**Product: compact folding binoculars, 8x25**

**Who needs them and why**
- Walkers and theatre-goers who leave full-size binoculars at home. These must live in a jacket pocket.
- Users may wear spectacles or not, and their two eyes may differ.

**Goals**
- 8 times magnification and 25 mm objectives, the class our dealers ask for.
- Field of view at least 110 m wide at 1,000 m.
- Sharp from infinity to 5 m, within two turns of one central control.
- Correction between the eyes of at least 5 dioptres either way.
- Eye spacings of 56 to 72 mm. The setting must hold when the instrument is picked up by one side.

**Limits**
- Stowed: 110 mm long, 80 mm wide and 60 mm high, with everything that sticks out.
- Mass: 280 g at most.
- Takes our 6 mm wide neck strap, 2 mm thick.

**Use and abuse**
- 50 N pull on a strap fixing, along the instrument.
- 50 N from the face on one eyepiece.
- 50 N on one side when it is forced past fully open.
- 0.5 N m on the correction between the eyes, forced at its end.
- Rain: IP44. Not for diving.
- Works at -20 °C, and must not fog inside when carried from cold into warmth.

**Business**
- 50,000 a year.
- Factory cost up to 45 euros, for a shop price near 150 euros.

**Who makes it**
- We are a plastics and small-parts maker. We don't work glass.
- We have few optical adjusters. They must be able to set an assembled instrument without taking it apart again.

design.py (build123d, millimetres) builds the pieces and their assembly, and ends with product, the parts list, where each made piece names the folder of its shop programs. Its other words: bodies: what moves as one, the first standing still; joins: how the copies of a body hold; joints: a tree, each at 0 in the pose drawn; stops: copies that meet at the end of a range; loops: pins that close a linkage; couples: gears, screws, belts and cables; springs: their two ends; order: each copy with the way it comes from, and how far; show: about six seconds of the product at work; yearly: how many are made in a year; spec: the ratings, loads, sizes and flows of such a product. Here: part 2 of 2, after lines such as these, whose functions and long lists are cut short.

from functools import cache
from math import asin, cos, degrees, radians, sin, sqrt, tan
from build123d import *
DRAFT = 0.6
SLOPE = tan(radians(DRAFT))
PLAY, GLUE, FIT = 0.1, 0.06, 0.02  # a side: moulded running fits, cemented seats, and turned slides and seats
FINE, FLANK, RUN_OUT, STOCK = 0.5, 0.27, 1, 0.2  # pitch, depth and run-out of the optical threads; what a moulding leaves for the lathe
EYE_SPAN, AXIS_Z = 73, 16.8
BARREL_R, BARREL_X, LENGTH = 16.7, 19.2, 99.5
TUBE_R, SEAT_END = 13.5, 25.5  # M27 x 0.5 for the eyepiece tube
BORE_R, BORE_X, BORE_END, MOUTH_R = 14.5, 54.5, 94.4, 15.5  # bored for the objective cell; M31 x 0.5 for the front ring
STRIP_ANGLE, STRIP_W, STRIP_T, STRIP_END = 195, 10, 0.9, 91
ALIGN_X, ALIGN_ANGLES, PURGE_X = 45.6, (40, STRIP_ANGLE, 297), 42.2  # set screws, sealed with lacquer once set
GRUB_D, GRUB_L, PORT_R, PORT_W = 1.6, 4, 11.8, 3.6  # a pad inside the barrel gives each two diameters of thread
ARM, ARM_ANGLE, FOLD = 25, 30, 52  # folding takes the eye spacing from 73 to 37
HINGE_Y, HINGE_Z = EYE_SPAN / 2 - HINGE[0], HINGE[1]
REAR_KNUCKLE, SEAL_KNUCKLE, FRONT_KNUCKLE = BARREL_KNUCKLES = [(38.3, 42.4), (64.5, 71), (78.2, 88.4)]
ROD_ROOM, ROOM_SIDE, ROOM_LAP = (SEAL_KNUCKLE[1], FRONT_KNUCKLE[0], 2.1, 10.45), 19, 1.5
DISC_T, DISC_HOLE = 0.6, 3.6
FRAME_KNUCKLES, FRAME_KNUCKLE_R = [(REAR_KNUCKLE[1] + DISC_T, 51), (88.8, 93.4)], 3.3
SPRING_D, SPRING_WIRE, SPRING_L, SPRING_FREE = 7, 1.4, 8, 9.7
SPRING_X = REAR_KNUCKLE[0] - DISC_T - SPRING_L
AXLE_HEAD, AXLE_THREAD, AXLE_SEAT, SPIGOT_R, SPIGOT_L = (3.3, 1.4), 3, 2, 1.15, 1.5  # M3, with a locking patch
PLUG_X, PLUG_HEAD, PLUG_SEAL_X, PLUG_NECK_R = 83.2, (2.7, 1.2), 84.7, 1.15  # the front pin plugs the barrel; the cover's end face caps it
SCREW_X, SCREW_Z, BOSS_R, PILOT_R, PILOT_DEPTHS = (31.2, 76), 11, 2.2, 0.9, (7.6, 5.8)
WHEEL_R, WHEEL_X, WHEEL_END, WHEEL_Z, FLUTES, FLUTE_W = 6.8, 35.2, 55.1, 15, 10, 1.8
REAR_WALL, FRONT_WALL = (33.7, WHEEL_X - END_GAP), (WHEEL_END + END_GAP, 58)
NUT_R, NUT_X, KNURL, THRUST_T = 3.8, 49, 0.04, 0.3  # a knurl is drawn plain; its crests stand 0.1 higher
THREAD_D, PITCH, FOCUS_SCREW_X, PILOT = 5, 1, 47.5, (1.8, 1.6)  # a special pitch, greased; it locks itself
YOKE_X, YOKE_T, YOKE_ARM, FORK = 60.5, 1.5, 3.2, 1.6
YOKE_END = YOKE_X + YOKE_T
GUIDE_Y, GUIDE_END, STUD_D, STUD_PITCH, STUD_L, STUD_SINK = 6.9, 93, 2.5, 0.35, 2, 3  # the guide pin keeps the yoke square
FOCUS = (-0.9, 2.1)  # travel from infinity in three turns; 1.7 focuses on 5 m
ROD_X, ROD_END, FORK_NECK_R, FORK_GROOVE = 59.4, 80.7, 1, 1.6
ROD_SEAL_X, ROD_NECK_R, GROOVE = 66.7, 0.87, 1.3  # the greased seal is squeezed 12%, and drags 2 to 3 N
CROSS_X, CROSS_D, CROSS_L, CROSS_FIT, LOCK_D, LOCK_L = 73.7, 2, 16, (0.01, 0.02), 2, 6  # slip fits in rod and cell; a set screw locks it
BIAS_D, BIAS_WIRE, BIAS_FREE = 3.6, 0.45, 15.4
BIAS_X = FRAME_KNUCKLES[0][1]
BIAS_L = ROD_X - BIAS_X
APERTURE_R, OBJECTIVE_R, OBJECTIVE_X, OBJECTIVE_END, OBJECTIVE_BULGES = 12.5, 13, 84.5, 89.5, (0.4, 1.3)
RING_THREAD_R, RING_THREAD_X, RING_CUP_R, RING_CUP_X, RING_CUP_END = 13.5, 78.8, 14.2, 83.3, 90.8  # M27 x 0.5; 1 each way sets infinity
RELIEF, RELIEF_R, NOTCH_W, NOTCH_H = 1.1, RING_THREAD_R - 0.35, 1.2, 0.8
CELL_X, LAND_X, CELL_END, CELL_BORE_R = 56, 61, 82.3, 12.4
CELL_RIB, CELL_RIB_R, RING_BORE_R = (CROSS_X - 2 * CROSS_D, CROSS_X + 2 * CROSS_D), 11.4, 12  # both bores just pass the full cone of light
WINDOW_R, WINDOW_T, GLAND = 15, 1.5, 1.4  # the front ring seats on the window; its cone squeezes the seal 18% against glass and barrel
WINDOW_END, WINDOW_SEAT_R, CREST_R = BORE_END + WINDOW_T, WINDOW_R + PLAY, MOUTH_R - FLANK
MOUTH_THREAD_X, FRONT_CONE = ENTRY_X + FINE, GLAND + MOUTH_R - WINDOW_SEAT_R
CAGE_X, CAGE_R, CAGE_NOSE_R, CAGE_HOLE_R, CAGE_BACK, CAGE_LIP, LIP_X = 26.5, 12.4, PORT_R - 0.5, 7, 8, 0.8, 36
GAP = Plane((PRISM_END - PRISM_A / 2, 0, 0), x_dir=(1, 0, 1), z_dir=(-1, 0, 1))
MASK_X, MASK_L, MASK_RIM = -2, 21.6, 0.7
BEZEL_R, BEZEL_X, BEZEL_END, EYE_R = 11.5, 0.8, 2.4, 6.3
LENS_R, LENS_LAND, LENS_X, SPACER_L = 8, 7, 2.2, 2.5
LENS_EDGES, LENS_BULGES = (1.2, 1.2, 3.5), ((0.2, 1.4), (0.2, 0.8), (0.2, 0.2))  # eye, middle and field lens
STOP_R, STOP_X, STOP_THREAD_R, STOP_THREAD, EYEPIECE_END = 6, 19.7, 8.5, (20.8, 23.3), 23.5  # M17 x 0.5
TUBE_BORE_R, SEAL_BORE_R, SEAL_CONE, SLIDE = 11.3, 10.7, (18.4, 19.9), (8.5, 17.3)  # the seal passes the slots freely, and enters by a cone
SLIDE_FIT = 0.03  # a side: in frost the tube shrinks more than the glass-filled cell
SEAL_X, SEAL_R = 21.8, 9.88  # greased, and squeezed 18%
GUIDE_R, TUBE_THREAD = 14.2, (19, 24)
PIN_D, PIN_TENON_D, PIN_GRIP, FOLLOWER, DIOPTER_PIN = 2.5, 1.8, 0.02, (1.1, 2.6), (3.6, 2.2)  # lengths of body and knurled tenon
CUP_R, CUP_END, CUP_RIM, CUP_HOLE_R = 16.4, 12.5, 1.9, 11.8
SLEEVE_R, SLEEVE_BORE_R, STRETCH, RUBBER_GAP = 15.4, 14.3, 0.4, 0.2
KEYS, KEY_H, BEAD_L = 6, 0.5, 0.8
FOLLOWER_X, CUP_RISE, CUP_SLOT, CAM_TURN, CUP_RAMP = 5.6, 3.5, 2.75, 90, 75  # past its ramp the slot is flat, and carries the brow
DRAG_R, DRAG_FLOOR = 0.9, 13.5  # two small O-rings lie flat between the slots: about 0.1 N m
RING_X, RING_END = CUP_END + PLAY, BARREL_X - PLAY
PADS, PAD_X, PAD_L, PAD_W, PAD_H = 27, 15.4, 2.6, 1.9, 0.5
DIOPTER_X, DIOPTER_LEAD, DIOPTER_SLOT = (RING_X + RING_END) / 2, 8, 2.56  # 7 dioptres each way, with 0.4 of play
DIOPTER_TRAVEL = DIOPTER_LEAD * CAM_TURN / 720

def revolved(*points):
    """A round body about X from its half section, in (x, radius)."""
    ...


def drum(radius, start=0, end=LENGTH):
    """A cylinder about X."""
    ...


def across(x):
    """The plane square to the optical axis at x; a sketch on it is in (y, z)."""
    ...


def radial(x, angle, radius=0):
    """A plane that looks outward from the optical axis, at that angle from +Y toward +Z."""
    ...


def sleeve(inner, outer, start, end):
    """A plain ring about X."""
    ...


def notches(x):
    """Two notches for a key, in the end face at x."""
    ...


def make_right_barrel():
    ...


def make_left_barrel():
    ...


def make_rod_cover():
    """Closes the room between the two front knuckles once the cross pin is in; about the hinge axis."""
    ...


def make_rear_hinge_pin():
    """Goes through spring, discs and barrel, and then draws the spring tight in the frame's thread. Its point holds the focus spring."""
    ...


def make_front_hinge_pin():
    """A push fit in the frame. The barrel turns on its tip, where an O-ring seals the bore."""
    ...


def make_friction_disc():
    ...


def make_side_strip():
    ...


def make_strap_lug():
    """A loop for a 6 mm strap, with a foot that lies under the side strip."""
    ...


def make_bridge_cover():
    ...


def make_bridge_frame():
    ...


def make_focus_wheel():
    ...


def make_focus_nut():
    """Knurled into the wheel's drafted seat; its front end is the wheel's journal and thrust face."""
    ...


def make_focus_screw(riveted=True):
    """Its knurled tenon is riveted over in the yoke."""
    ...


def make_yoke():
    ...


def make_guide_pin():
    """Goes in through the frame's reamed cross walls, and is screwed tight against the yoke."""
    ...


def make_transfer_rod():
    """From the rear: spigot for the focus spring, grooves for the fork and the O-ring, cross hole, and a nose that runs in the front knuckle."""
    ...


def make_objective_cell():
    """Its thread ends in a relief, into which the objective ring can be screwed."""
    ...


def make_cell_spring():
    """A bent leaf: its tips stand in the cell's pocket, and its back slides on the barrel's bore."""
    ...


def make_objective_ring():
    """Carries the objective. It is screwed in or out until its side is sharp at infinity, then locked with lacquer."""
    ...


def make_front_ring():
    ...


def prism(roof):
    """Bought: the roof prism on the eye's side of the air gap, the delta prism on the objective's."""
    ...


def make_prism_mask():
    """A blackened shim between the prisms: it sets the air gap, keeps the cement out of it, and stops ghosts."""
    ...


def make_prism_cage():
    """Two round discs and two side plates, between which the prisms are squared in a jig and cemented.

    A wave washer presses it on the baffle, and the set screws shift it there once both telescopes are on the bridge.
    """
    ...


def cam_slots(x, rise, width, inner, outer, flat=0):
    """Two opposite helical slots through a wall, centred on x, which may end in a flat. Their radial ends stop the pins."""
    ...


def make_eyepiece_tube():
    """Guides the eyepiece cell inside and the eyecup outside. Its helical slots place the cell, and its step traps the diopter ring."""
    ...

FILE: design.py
def eyepiece_moulding():
    neck, slide, stem, bore = TUBE_BORE_R - 0.3, TUBE_BORE_R - SLIDE_FIT + STOCK, SEAL_BORE_R + STOCK, LENS_R - STOCK
    floor = TUBE_BORE_R - SLIDE_FIT - DIOPTER_PIN[1] - 0.2
    with BuildPart() as cell:
        add(revolved((LENS_X, EYE_R), (LENS_X - 0.3, EYE_R), (BEZEL_X, EYE_R + 0.7), (BEZEL_X, BEZEL_R), (BEZEL_END, BEZEL_R), (BEZEL_END, neck),
                     (SLIDE[0], neck), (SLIDE[0], slide), (SLIDE[1], slide), (SLIDE[1], stem), (EYEPIECE_END, stem),
                     (EYEPIECE_END, bore + (EYEPIECE_END - LENS_X) * SLOPE), (LENS_X, bore)))
        fillet(cell.faces().sort_by(Axis.X)[0].edges(), 0.3)
        with BuildSketch(radial(DIOPTER_X, 0, floor), radial(DIOPTER_X, 180, floor)):
            Circle(PIN_TENON_D / 2)
        extrude(amount=3, mode=Mode.SUBTRACT)
    return cell.part

def make_eyepiece_cell():
    """Slide, seal groove, lens seat and thread are turned in one chucking."""
    thread = STOP_THREAD[0] - FINE
    with BuildPart() as cell:
        add(eyepiece_moulding())
        for turning in (sleeve(TUBE_BORE_R - SLIDE_FIT, TUBE_R, SLIDE[0], SLIDE[1]), sleeve(SEAL_BORE_R - SLIDE_FIT, TUBE_R, SLIDE[1], EYEPIECE_END),
                        sleeve(SEAL_R, TUBE_R, SEAL_X - GROOVE / 2, SEAL_X + GROOVE / 2), drum(LENS_R + FIT, LENS_X),
                        drum(STOP_THREAD_R - FLANK, thread - RUN_OUT), drum(STOP_THREAD_R, thread)):
            add(turning, mode=Mode.SUBTRACT)
    return cell.part


def make_lens_spacer():
    return sleeve(LENS_LAND, LENS_R - GLUE, 0, SPACER_L)


def make_field_stop():
    """Screws down on the lenses, and edges the image."""
    start, (thread, end), r = LENS_X + sum(LENS_EDGES) + 2 * SPACER_L, STOP_THREAD, LENS_R - GLUE
    with BuildPart() as stop:
        add(revolved((start, LENS_LAND), (start, r - 0.06), (thread, r + 0.08), (thread, STOP_THREAD_R - 0.04), (end - NOTCH_H, STOP_THREAD_R),
                     (end, STOP_THREAD_R - 0.02), (end, STOP_R + 1), (STOP_X + 0.3, STOP_R), (STOP_X, STOP_R), (STOP_X, LENS_LAND - 0.1)))
        add(notches(end), mode=Mode.SUBTRACT)
    return stop.part


def cam_pin_section(body, tenon):
    """Its knurled tenon is pressed in as far as the shoulder, at x = 0."""
    r = (PIN_TENON_D + PIN_GRIP) / 2
    return [(-tenon, 0), (-tenon, r - 0.2), (0.3 - tenon, r), (0, r), (0, PIN_D / 2), (body, PIN_D / 2), (body, 0)]


def make_follower():
    return revolved(*cam_pin_section(*FOLLOWER))


def make_diopter_pin():
    return revolved(*cam_pin_section(*DIOPTER_PIN))


def keyed(start, end, radius):
    """The outside of a cam, or the bore of the rubber on it: ribs carry the torque, and a bead keeps the rubber on."""
    with BuildPart() as body:
        with BuildSketch(across(start + BEAD_L)):
            Circle(radius)
            with PolarLocations(radius - PLAY, KEYS, 90):
                RegularPolygon(KEY_H, 4)
        extrude(amount=end - start - BEAD_L)
        add(drum(radius + KEY_H, start, start + BEAD_L))
    return body.part


def make_cam_sleeve():
    end = CUP_END - PLAY
    with BuildPart() as cam:
        add(keyed(BEZEL_END, end, SLEEVE_R))
        add(revolved((BEZEL_END, 0), (BEZEL_END, SLEEVE_BORE_R - 0.05), (end - 0.6, SLEEVE_BORE_R + 0.05), (end, SLEEVE_BORE_R + 0.3), (end, 0)),
            mode=Mode.SUBTRACT)
        add(cam_slots(FOLLOWER_X + CUP_RISE / 2, CUP_RISE, CUP_SLOT, SLEEVE_BORE_R, SLEEVE_R, CAM_TURN - CUP_RAMP), mode=Mode.SUBTRACT)
    return cam.part


def make_diopter_cam():
    """Its straight slots carry the two pins round, along the tube's helical slots; its own end play doesn't reach the eyepiece."""
    with BuildPart() as cam:
        add(keyed(RING_X, RING_END, SLEEVE_R))
        add(revolved((RING_X, 0), (RING_X, TUBE_R + PLAY), (RING_END, TUBE_R + PLAY + 0.07), (RING_END, 0)), mode=Mode.SUBTRACT)
        with BuildSketch(radial(DIOPTER_X, 0)):
            SlotCenterToCenter(2 * (DIOPTER_TRAVEL + PLAY), PIN_D + PLAY)
        extrude(amount=CUP_R, both=True, mode=Mode.SUBTRACT)
    return cam.part


def make_eyecup():
    end = CUP_END - RUBBER_GAP
    with BuildPart() as cup:
        with BuildSketch() as section:
            Polygon((1.1, CUP_HOLE_R), (0, CUP_HOLE_R + 2), (0, CUP_R - 0.1), (end, CUP_R), (end, CUP_HOLE_R), align=None)
            fillet(section.vertices().group_by(Axis.X)[0].sort_by(Axis.Y)[-1], CUP_RIM)
            fillet(section.vertices().group_by(Axis.X)[0].sort_by(Axis.Y)[0], 1)
        revolve(axis=Axis.X)
        add(keyed(BEZEL_END, end, SLEEVE_R - STRETCH), mode=Mode.SUBTRACT)
    return cup.part


def make_diopter_ring():
    """A rubber grip with raised pads, stretched over the cam."""
    with BuildPart() as pad:
        with BuildSketch(radial(PAD_X, 0, CUP_R - 0.2)):
            RectangleRounded(PAD_L, PAD_W, 0.45)
        extrude(amount=PAD_H + 0.2)
        fillet(pad.faces().sort_by(Axis.Y)[-1].edges(), 0.25)
    with BuildPart() as ring:
        add(revolved((RING_X, 0), (RING_X, CUP_R), (RING_END - RUBBER_GAP, CUP_R + 0.1), (RING_END - RUBBER_GAP, 0)))
        add(keyed(RING_X, RING_END, SLEEVE_R - STRETCH), mode=Mode.SUBTRACT)
        add([pad.part.rotate(Axis.X, k * 360 / PADS) for k in range(PADS)])
    return ring.part


def make_collar():
    """Its two keyways hold the left eyepiece's pins in the middle of their slots."""
    with BuildPart() as collar:
        add(revolved((RING_X, TUBE_R + GLUE), (RING_X, CUP_R), (RING_END, CUP_R + 0.1), (RING_END, TUBE_R + 2 * GLUE)))
        with BuildSketch(across(RING_END)):
            Rectangle(2 * (TUBE_BORE_R + DIOPTER_PIN[0] + 0.2), PIN_D + 0.15)
        extrude(amount=RING_X - RING_END, taper=DRAFT, mode=Mode.SUBTRACT)
    return collar.part


def coil(outer, wire, length):
    with BuildPart() as spring:
        with BuildSketch():
            Circle(outer / 2)
            Circle(outer / 2 - wire, mode=Mode.SUBTRACT)
        extrude(amount=length)
    return spring.part


def make_hinge_spring():
    return coil(SPRING_D, SPRING_WIRE, SPRING_L)


def make_focus_spring():
    return coil(BIAS_D, BIAS_WIRE, BIAS_L)


def lens(radius, clear, edge, rear, front):
    """Bought: a lens from x = 0 to edge at its rim, which bulges by rear and front inside its clear radius."""
    with BuildPart() as glass:  # a cemented pair is drawn as one glass
        with BuildSketch():
            with BuildLine():
                Polyline((0, clear), (0, radius - 0.2), (0.2, radius), (edge - 0.2, radius), (edge, radius - 0.2), (edge, clear))
                TangentArc((-rear, 0), (0, clear), tangent=(0, 1))
                TangentArc((edge + front, 0), (edge, clear), tangent=(0, 1))
                Line((-rear, 0), (edge + front, 0))
            make_face()
        revolve(axis=Axis.X)
    return glass.part


def dowel(d, length):
    with BuildPart() as pin:
        Cylinder(d / 2, length, align=(Align.CENTER, Align.CENTER, Align.MIN))
        chamfer(pin.edges().filter_by(GeomType.CIRCLE), d / 10)
    return pin.part


def set_screw(d, length):
    with BuildPart() as screw:
        Cylinder(d / 2, length, align=(Align.CENTER, Align.CENTER, Align.MAX))
        chamfer(screw.edges().sort_by(Axis.Z)[0], d * 0.12)
        with BuildSketch():
            RegularPolygon(d * 0.22, 6, major_radius=False)
        extrude(amount=-1.5, mode=Mode.SUBTRACT)
    return screw.part


def tapping_screw():
    with BuildPart() as screw:
        with BuildSketch(Plane.XZ):
            Polygon((0, -6.5), (0.2, -6.5), (1.1, -4.7), (1.1, 0), (2.1, 0), (2.1, 1.1), (1.4, 1.8), (0, 1.8), align=None)
        revolve(axis=Axis.Z)
    return screw.part


def o_ring(bore, cord=1):
    return Torus((bore + cord) / 2, cord / 2)


RIGHT, LEFT = SIDES = (-1, 1)
BRIDGE = Pos(0, 0, AXIS_Z)
DRIVE = Pos(0, 0, AXIS_Z + WHEEL_Z)


def telescope(side):
    return Pos(0, side * EYE_SPAN / 2, AXIS_Z)


def turned(side, angle):
    """A place in a telescope, turned by that angle from the bridge's side upward."""
    return telescope(side) * Rot(angle if side == RIGHT else 180 - angle, 0, 0)


def hinge(side):
    return Pos(0, side * HINGE_Y, AXIS_Z + HINGE_Z)


def along(x):
    """Lays a standard part's axis along X, from x."""
    return Pos(x, 0, 0) * Rot(0, 90, 0)


def outward(side, x, angle, radius):
    """Lays a standard part's axis radially in a telescope."""
    return turned(side, angle) * Pos(x, radius, 0) * Rot(-90, 0, 0)


if __name__ == "__main__":
    def both(piece, x=0):
        return [telescope(s) * Pos(x, 0, 0) * piece for s in SIDES]

    def pair(piece, angle):
        return [turned(s, angle) * piece for s in SIDES]

    def hinged(piece):
        return [hinge(s) * piece for s in SIDES]

    rod_cover, spacer, follower, diopter_pin = make_rod_cover(), make_lens_spacer(), make_follower(), make_diopter_pin()
    transfer_rod, cross_pin, grub = make_transfer_rod(), dowel(CROSS_D, CROSS_L), set_screw(GRUB_D, GRUB_L)
    cover_screw, disc, small_ring, cup_down = tapping_screw(), make_friction_disc(), o_ring(2 * DRAG_R), Rot(90 + CAM_TURN / 2, 0, 0)
    spacer_x = (LENS_X + LENS_EDGES[0], LENS_X + LENS_EDGES[0] + SPACER_L + LENS_EDGES[1])
    disc_x, upright = (REAR_KNUCKLE[0] - DISC_T, REAR_KNUCKLE[1]), Rot(0, -90, 0)
    assembly = Compound(children=[
        BRIDGE * make_bridge_frame(),  # Bridge frame-1
        BRIDGE * make_bridge_cover(),  # Bridge cover-1
        *[BRIDGE * Pos(x, 0, SCREW_Z) * Rot(180, 0, 0) * cover_screw for x in SCREW_X],  # Cover screw
        DRIVE * make_focus_wheel(),  # Focus wheel-1
        DRIVE * make_focus_nut(),  # Focus nut-1

        DRIVE * sleeve(THREAD_D / 2 + PLAY, NUT_R - 0.05, FRONT_WALL[1], FRONT_WALL[1] + THRUST_T),  # Thrust washer-1
        DRIVE * make_focus_screw(),  # Focus screw-1
        DRIVE * across(YOKE_X).location * make_yoke(),  # Yoke-1
        BRIDGE * Pos(0, GUIDE_Y, HINGE_Z) * make_guide_pin(),  # Guide pin-1
        telescope(RIGHT) * make_right_barrel(),  # Right barrel-1
        telescope(LEFT) * make_left_barrel(),  # Left barrel-1

        *hinged(make_rear_hinge_pin()),  # Rear hinge pin
        *hinged(make_front_hinge_pin()),  # Front hinge pin
        *hinged(along(PLUG_SEAL_X) * o_ring(2.2)),  # Hinge seal
        *[hinge(s) * across(x).location * Rot(0, 0, 90 + 90 * s) * disc for s in SIDES for x in disc_x],  # Friction disc
        *hinged(along(SPRING_X) * make_hinge_spring()),  # Hinge spring
        *hinged(along(BIAS_X) * make_focus_spring()),  # Focus spring
        *[hinge(s) * Rot(-s * ARM_ANGLE, 0, 0) * transfer_rod for s in SIDES],  # Transfer rod
        *hinged(along(ROD_SEAL_X) * small_ring),  # Rod seal
        *[outward(s, CROSS_X, ARM_ANGLE, CELL_RIB_R) * cross_pin for s in SIDES],  # Cross pin
        *hinged(along(ROD_END) * set_screw(LOCK_D, LOCK_L)),  # Lock screw
        *[hinge(s) * Pos(sum(ROD_ROOM[:2]) / 2, 0, 0) * Rot(0, 0, 90 + 90 * s) * rod_cover for s in SIDES],  # Rod cover
        *pair(make_objective_cell(), ARM_ANGLE),  # Objective cell
        *pair(make_cell_spring(), ARM_ANGLE + 180),  # Cell spring
        *both(lens(OBJECTIVE_R, APERTURE_R, OBJECTIVE_END - OBJECTIVE_X, *OBJECTIVE_BULGES), OBJECTIVE_X),  # Objective
        *both(make_objective_ring()),  # Objective ring
        *both(drum(WINDOW_R, BORE_END, WINDOW_END)),  # Window
        *both(along(WINDOW_END + 0.3 * GLAND) * o_ring(28.3)),  # Window seal
        *both(make_front_ring()),  # Front ring
        *both(make_prism_cage()),  # Prism cage
        *both(prism(roof=True)),  # Roof prism
        *both(prism(roof=False)),  # Delta prism
        *both(GAP.location * Pos(MASK_X, 0) * make_prism_mask()),  # Prism mask
        *both(sleeve(SEAL_BORE_R + PLAY, CAGE_R, SEAT_END, CAGE_X)),  # Cage washer
        *[outward(s, ALIGN_X, angle, CAGE_NOSE_R + GRUB_L) * grub for s in SIDES for angle in ALIGN_ANGLES],  # Alignment screw
        *[outward(s, PURGE_X, STRIP_ANGLE, BARREL_R - STRIP_T - 0.1) * grub for s in SIDES],  # Purge screw
        *both(make_eyepiece_tube()),  # Eyepiece tube
        *both(make_eyepiece_cell()),  # Eyepiece cell
        *both(along(SEAL_X) * o_ring(19.5)),  # Eyepiece seal
        *both(lens(LENS_R, EYE_R - 0.1, LENS_EDGES[0], *LENS_BULGES[0]), LENS_X),  # Eye lens
        *both(lens(LENS_R, LENS_LAND - 0.1, LENS_EDGES[1], *LENS_BULGES[1]), spacer_x[0] + SPACER_L),  # Middle lens
        *both(lens(LENS_R, LENS_LAND - 0.1, LENS_EDGES[2], *LENS_BULGES[2]), spacer_x[1] + SPACER_L),  # Field lens
        *[telescope(s) * Pos(x, 0, 0) * spacer for s in SIDES for x in spacer_x],  # Lens spacer
        *both(make_field_stop()),  # Field stop
        *[outward(s, DIOPTER_X, angle, TUBE_BORE_R - SLIDE_FIT) * upright * diopter_pin for s in SIDES for angle in (0, 180)],  # Diopter pin
        telescope(RIGHT) * make_diopter_cam(),  # Diopter cam-1
        telescope(RIGHT) * make_diopter_ring(),  # Diopter ring-1
        telescope(LEFT) * make_collar(),  # Collar-1
        *[outward(s, FOLLOWER_X, angle, GUIDE_R) * upright * follower for s in SIDES for angle in (90, 270)],  # Follower
        *[outward(s, FOLLOWER_X, angle, DRAG_FLOOR + 0.4) * small_ring for s in SIDES for angle in (0, 180)],  # Drag ring
        *both(cup_down * make_cam_sleeve()),  # Cam sleeve
        *both(cup_down * make_eyecup()),  # Eyecup
        *pair(make_strap_lug(), STRIP_ANGLE),  # Strap lug
        *pair(make_side_strip(), STRIP_ANGLE),  # Side strip
    ])


def made(name, material, finish, **more):
    return {name: {"folder": name.lower().replace(" ", "_"), "material": material, "finish": finish, **more}}


def threaded(male, d, start, end, pitch=FINE, y=0, z=0):
    return {"male": male, "d": d, "pitch": pitch, "from": [start, y, z], "to": [end, y, z]}


RED, BLACK, RUBBER = "#8e0a28 paint", "black plastic", "#2a2828 rubber"
STAINLESS, BRASS = {"material": "stainless steel 304", "finish": "stainless steel"}, {"material": "brass C260", "finish": "brass"}
SPRING = {"material": "stainless spring steel 301", "finish": "stainless steel"}
barrel_threads = [threaded(False, 2 * TUBE_R, BARREL_X, TUBE_THREAD[1] + FINE), threaded(False, 2 * MOUTH_R, MOUTH_THREAD_X, LENGTH)]
pieces = {
    **made("Right barrel", "PC-ABS", RED, threads=barrel_threads), **made("Left barrel", "PC-ABS", RED, threads=barrel_threads),
    **made("Bridge frame", "PBT-GF30", BLACK,
           threads=[threaded(False, AXLE_THREAD, FRAME_KNUCKLES[0][0] + AXLE_SEAT + 0.5, BIAS_X, y=s * HINGE_Y, z=HINGE_Z) for s in SIDES]),
    **made("Eyepiece cell", "PBT-GF30", "#2a2828 plastic",
           threads=[threaded(False, 2 * STOP_THREAD_R, STOP_THREAD[0] - FINE, EYEPIECE_END)]),
    **made("Bridge cover", "ABS", "#24211f paint"), **made("Focus wheel", "ABS", "#2a2828 plastic"),
    **made("Focus nut", "brass C360", "brass", threads=[threaded(False, THREAD_D, NUT_X, FRONT_WALL[1], PITCH)]),
    **made("Focus screw", **BRASS, set=True, threads=[threaded(True, THREAD_D, FOCUS_SCREW_X + PILOT[1], YOKE_X, PITCH)]),
    **made("Yoke", **STAINLESS, threads=[{"male": False, "d": STUD_D, "pitch": STUD_PITCH, "from": [GUIDE_Y, HINGE_Z - WHEEL_Z, 0],
                                          "to": [GUIDE_Y, HINGE_Z - WHEEL_Z, YOKE_T]}]),
    **made("Guide pin", **STAINLESS, threads=[threaded(True, STUD_D, YOKE_END - STUD_L, YOKE_END, STUD_PITCH)]),
    **made("Rear hinge pin", **STAINLESS, threads=[threaded(True, AXLE_THREAD, FRAME_KNUCKLES[0][0] + AXLE_SEAT, BIAS_X)]),
    **made("Front hinge pin", "stainless steel 303", "stainless steel"), **made("Transfer rod", "stainless steel 303", "stainless steel"),
    **made("Friction disc", **STAINLESS), **made("Hinge spring", **SPRING), **made("Focus spring", **SPRING),
    **made("Cell spring", **SPRING, flexible=True), **made("Rod cover", "PC-ABS", BLACK),
    **made("Objective cell", "ABS", BLACK, threads=[threaded(False, 2 * RING_THREAD_R, CELL_RIB[1] + RELIEF, CELL_END)]),
    **made("Objective ring", "ABS", BLACK, threads=[threaded(True, 2 * RING_THREAD_R, RING_THREAD_X, RING_CUP_X - RELIEF)]),
    **made("Front ring", "aluminium 6061-T6", "black anodised aluminium", threads=[threaded(True, 2 * MOUTH_R, WINDOW_END + FRONT_CONE - FLANK, LENGTH)]),
    **made("Prism cage", "PC", BLACK), **made("Prism mask", "stainless steel 304", "blackened steel"),
    **made("Eyepiece tube", "ABS", BLACK, threads=[threaded(True, 2 * TUBE_R, *TUBE_THREAD)]),
    **made("Lens spacer", "ABS", BLACK), **made("Field stop", "ABS", BLACK, threads=[threaded(True, 2 * STOP_THREAD_R, *STOP_THREAD)]),
    **made("Diopter cam", "acetal (POM)", BLACK), **made("Diopter ring", "rubber EPDM", RUBBER), **made("Collar", "ABS", "#2a2828 plastic"),
    **made("Diopter pin", **BRASS), **made("Follower", **BRASS),
    **made("Cam sleeve", "acetal (POM)", BLACK), **made("Eyecup", "rubber EPDM", RUBBER),
    **made("Strap lug", "ABS", "#2a2828 plastic"), **made("Side strip", "ABS", "#48484a plastic"),
    "Objective": {"bought": "cemented achromat 26 dia, f 90", "material": "glass", "finish": "clear"},
    "Window": {"bought": "coated flat window 30 x 1.5", "material": "glass", "finish": "clear"},
    "Roof prism": {"bought": "Schmidt roof prism 13, BaK-4", "material": "glass", "finish": "clear"},
    "Delta prism": {"bought": "half-penta prism 13, BaK-4, one face silvered", "material": "glass", "finish": "clear"},
    "Eye lens": {"bought": "coated eye lens 16 dia, LaK14, f 18", "material": "glass", "finish": "#4b2a86 glass"},
    "Middle lens": {"bought": "biconvex lens 16 dia, LaK14, f 35", "material": "glass", "finish": "clear"},
    "Field lens": {"bought": "cemented field lens 16 dia, f 86", "material": "glass", "finish": "clear"},
    "Cross pin": {"bought": "hardened dowel pin ISO 8734 2x16", "material": "bearing steel 100Cr6", "finish": "steel"},
    "Thrust washer": {"bought": "PTFE washer 7.5 x 5.2 x 0.3", "material": "PTFE", "finish": "white plastic"},
    "Cage washer": {"bought": "wave washer 24.8 x 21.6, free height 2.2, 25 N at 1", **SPRING, "grams": 0.3},
    "Cover screw": {"bought": "TAPPING 2.2x6.5", **STAINLESS}, "Lock screw": {"bought": "ISO4026 M2x6", **STAINLESS},
    "Alignment screw": {"bought": "ISO4026 M1.6x4", **STAINLESS}, "Purge screw": {"bought": "ISO4026 M1.6x4", **STAINLESS},
    "Rod seal": {"bought": "ORING 1.8x1"}, "Hinge seal": {"bought": "ORING 2.2x1"}, "Window seal": {"bought": "ORING 28.3x1"},
    "Eyepiece seal": {"bought": "ORING 19.5x1"}, "Drag ring": {"bought": "ORING 1.8x1"},
}
NAMES = {1: "right", 2: "left"}  # the number of a copy says its side
X_AXIS, TO_EYE, UP = [1, 0, 0], [-1, 0, 0], [0, 0, 1]


def put(copies, start, travel=30):
    return {"put": copies, "from": start, "travel": travel}


bodies = {"bridge": ["Bridge frame-1"], "wheel": ["Focus wheel-1", "Focus nut-1"], "yoke": ["Yoke-1", "Focus screw-1", "Guide pin-1"],
          "diopter ring": ["Diopter cam-1", "Diopter ring-1"]}
joins = [["Focus nut-1", "Focus wheel-1", "press"], ["Focus screw-1", "Yoke-1", "stake"],
         ["Diopter ring-1", "Diopter cam-1", "press"],  # the rubber is stretched over ribs, and drawn with its free bore
         ["Collar-1", "Eyepiece tube-2", "glue"]]
wheel_axis, right_axis = [WHEEL_X, 0, AXIS_Z + WHEEL_Z], [DIOPTER_X, -EYE_SPAN / 2, AXIS_Z]
joints = [
    {"name": "focus", "type": "hinge", "on": "bridge", "moves": "wheel", "at": wheel_axis, "axis": TO_EYE,
     "range": [travel * 360 / PITCH for travel in FOCUS]},
    {"name": "yoke", "type": "slide", "on": "bridge", "moves": "yoke", "at": wheel_axis, "axis": X_AXIS, "range": FOCUS}]
stops = [{"joint": "yoke", "at": travel, "between": ["Yoke-1", "Bridge frame-1"]} for travel in FOCUS]
springs, loops, setting, closing = [], [], [], []
order = [{"put": ["Bridge frame-1"]},
         {"group": "drive", "steps": [
             {"put": ["Focus screw-1"]}, put(["Yoke-1"], X_AXIS, 10), *[put([copy], TO_EYE, 20) for copy in ("Thrust washer-1", "Focus nut-1", "Focus wheel-1")]]},
         put(["@drive"], UP, 25), put(["Guide pin-1"], X_AXIS, 40)]

for n, side in zip(NAMES, SIDES):
    name, barrel = NAMES[n], f"{NAMES[n].title()} barrel-1"
    axis, pivot = [0, side * EYE_SPAN / 2, AXIS_Z], [YOKE_X + YOKE_T / 2, side * HINGE_Y, AXIS_Z + HINGE_Z]

    def own(*kinds):
        return [f"{kind}-{n}" for kind in kinds]

    def several(kind, count=2):
        return [f"{kind}-{count * (n - 1) + k + 1}" for k in range(count)]

    def way(angle):
        return [0, -side * cos(radians(angle)), sin(radians(angle))]

    def radially(copies, angles):
        return [put([copy], way(angle)) for copy, angle in zip(copies, angles)]

    spacers, followers, pins, drags, discs = map(several, ("Lens spacer", "Follower", "Diopter pin", "Drag ring", "Friction disc"))
    aligners = several("Alignment screw", 3)
    eyepiece = own("Eyepiece cell", "Eyepiece seal", "Eye lens", "Middle lens", "Field lens", "Field stop") + spacers + pins
    bodies[f"{name} barrel"] = [barrel, *followers, *drags, *aligners, *own(
        "Rod cover", "Window seal", "Window", "Front ring", "Prism cage", "Roof prism", "Delta prism", "Prism mask", "Cage washer", "Purge screw",
        "Eyepiece tube", "Strap lug", "Side strip")]
    bodies[f"{name} objective"] = own("Objective cell", "Cell spring", "Objective", "Objective ring", "Transfer rod", "Rod seal", "Cross pin", "Lock screw")
    bodies[f"{name} eyecup"] = own("Cam sleeve", "Eyecup")
    if side == RIGHT:
        bodies["right eyepiece"] = eyepiece
    else:
        bodies["left barrel"] += eyepiece + ["Collar-1"]

    joins += [[copy, barrel, "glue"] for copy in aligners + own("Purge screw", "Eyepiece tube")]  # thread sealant
    joins += [[copy, barrel, "glue"] for copy in own("Rod cover", "Strap lug", "Side strip")]
    joins += [[*own(a, b), how] for a, b, how in (
        ("Objective", "Objective ring", "glue"), ("Roof prism", "Prism cage", "glue"), ("Delta prism", "Prism cage", "glue"),
        ("Prism mask", "Delta prism", "glue"), ("Eye lens", "Eyepiece cell", "glue"), ("Eyecup", "Cam sleeve", "snap"))]
    joins += [[copy, f"Eyepiece tube-{n}", "press"] for copy in followers] + [[copy, f"Eyepiece cell-{n}", "press"] for copy in pins]
    springs += [{"copy": f"Hinge spring-{n}", "from": ["bridge", [SPRING_X, *pivot[1:]]], "to": ["bridge", [SPRING_X + SPRING_L, *pivot[1:]]]},
                {"copy": f"Focus spring-{n}", "from": ["bridge", [BIAS_X, *pivot[1:]]], "to": [f"{name} objective", [ROD_X, *pivot[1:]]]}]

    joints += [
        {"name": f"{name} fold", "type": "hinge", "on": "bridge", "moves": f"{name} barrel", "at": pivot, "axis": [-side, 0, 0],
         "range": [0, FOLD], "lifted": True, "holds_by": [discs[0], barrel]},
        {"name": f"{name} objective", "type": "slide", "on": f"{name} barrel", "moves": f"{name} objective", "at": axis, "axis": X_AXIS,
         "range": FOCUS},
        {"name": f"{name} eyecup", "type": "screw", "on": f"{name} barrel", "moves": f"{name} eyecup", "at": axis, "axis": TO_EYE,
         "pitch": CUP_RISE * 360 / CUP_RAMP, "holds_by": [drags[0], f"Cam sleeve-{n}"],
         "range": [0, CUP_RAMP]}]
    stops += [{"joint": f"{name} fold", "at": 0, "between": [barrel, "Bridge cover-1"]},
              {"joint": f"{name} fold", "at": FOLD, "between": [barrel, "Bridge frame-1"]},
              *[{"joint": f"{name} eyecup", "at": at, "between": [f"Cam sleeve-{n}", followers[0]]} for at in (0, CUP_RAMP)]]
    loops.append({"between": ["yoke", f"{name} objective"], "type": "slot", "at": pivot, "axis": X_AXIS, "along": [0, 1, 0]})

    diopter = [put(["Diopter cam-1"], X_AXIS), *radially(pins, (0, 180)), put(["Diopter ring-1"], X_AXIS)]
    order += [
        {"group": f"{name} prisms", "steps": [
            {"put": own("Prism cage")}, *[put([copy], UP) for copy in own("Delta prism", "Prism mask", "Roof prism")]]},
        {"group": f"{name} cell", "steps": [{"put": own("Objective cell")}, put(own("Cell spring"), way(ARM_ANGLE + 180))]},
        {"group": f"{name} objective", "steps": [{"put": own("Objective ring")}, put(own("Objective"), X_AXIS)]},
        {"group": f"{name} rod", "steps": [{"put": own("Transfer rod")}, put(own("Rod seal"), TO_EYE)]},
        {"group": f"{name} plug", "steps": [{"put": own("Front hinge pin")}, put(own("Hinge seal"), TO_EYE)]},
        {"group": f"{name} eyepiece", "steps": [
            {"put": own("Eyepiece cell")},
            *[put([copy], X_AXIS) for copy in (f"Eye lens-{n}", spacers[0], f"Middle lens-{n}", spacers[1], *own("Field lens", "Field stop", "Eyepiece seal"))]]},
        {"group": f"{name} ocular", "steps": [
            {"put": own("Eyepiece tube")}, put([f"@{name} eyepiece"], TO_EYE),
            *(diopter if side == RIGHT else [*radially(pins, (0, 180)), put(["Collar-1"], X_AXIS)]),
            *radially(drags, (0, 180)), put(own("Cam sleeve"), TO_EYE), *radially(followers, (90, 270)), put(own("Eyecup"), TO_EYE)]},
        {"group": f"{name} telescope", "steps": [
            {"put": [barrel]}, put([f"@{name} cell"], X_AXIS, 50), put([f"@{name} rod"], X_AXIS, 45), put(own("Cross pin"), way(ARM_ANGLE)),
            put(own("Lock screw"), X_AXIS), put(own("Rod cover"), way(STRIP_ANGLE - 180)), put(own("Focus spring"), TO_EYE, 5),
            put([f"@{name} prisms"], TO_EYE, 35), put(own("Cage washer"), TO_EYE), put([f"@{name} ocular"], TO_EYE)]},
        put([f"@{name} telescope"], [0, side, 0]), put([f"@{name} plug"], X_AXIS), put(discs, UP), put(own("Hinge spring"), UP),
        put(own("Rear hinge pin"), TO_EYE, 55)]
    setting += [put([f"@{name} objective"], X_AXIS), *[put([copy], X_AXIS) for copy in own("Window", "Window seal", "Front ring")],
                *radially(aligners, ALIGN_ANGLES)]
    closing += [put([copy], way(STRIP_ANGLE)) for copy in own("Purge screw", "Strap lug", "Side strip")]

joints += [
    {"name": "diopter", "type": "hinge", "on": "right barrel", "moves": "diopter ring", "at": right_axis, "axis": TO_EYE,
     "range": [-CAM_TURN / 2, CAM_TURN / 2]},
    {"name": "right eyepiece", "type": "screw", "on": "right barrel", "moves": "right eyepiece", "at": right_axis, "axis": TO_EYE,
     "pitch": DIOPTER_LEAD, "range": [-CAM_TURN / 2, CAM_TURN / 2], "holds_by": ["Eyepiece seal-1", "Eyepiece tube-1"]}]
stops += [{"joint": "right eyepiece", "at": s * CAM_TURN / 2, "between": ["Diopter pin-1", "Eyepiece tube-1"]} for s in SIDES]
# Infinity and the two axes are set on the hinged instrument. Only then is it purged, and the strips and the cover hide the screws.
order += [*setting, *closing, put(["Bridge cover-1"], UP), put(["Cover screw-1", "Cover screw-2"], [0, 0, -1], 15)]

product = {
    "name": "Compact 8x25 roof-prism binocular", "yearly": 50000, "pieces": pieces, "bodies": bodies, "joins": joins, "joints": joints,
    "stops": stops, "loops": loops, "springs": springs, "order": order,
    "couples": [{"follows": "yoke", "drive": "focus", "ratio": PITCH / 360, "between": ["Focus screw-1", "Focus nut-1"]},
                {"follows": "right eyepiece", "drive": "diopter", "ratio": 1, "between": ["Diopter pin-1", "Diopter cam-1"]}],
    "spec": {"size": [100, None, None], "grams": 280, "ip": 44,
             "work": [{"drive": "focus", "by": "finger", "out": "yoke", "travel": FOCUS[1] - FOCUS[0], "newtons": 8}],
             "loads": [{"on": "Strap lug-1", "newtons": 50, "way": TO_EYE}, {"on": "Eyecup-1", "newtons": 50, "way": X_AXIS},
                       {"joint": "right fold", "newtons": 50}, {"joint": "focus", "newton_metres": 0.09},
                       {"joint": "diopter", "newton_metres": 0.5}]},
    "show": [{"move": {"right eyecup": CUP_RAMP, "left eyecup": CUP_RAMP}, "seconds": 1}, {"move": {"focus": 720}, "seconds": 1.5},
             {"move": {"diopter": 40}, "seconds": 0.8}, {"move": {"right fold": FOLD, "left fold": FOLD}, "seconds": 1.5},
             {"move": {"right fold": 0, "left fold": 0, "right eyecup": 0, "left eyecup": 0}, "seconds": 1.2}]}
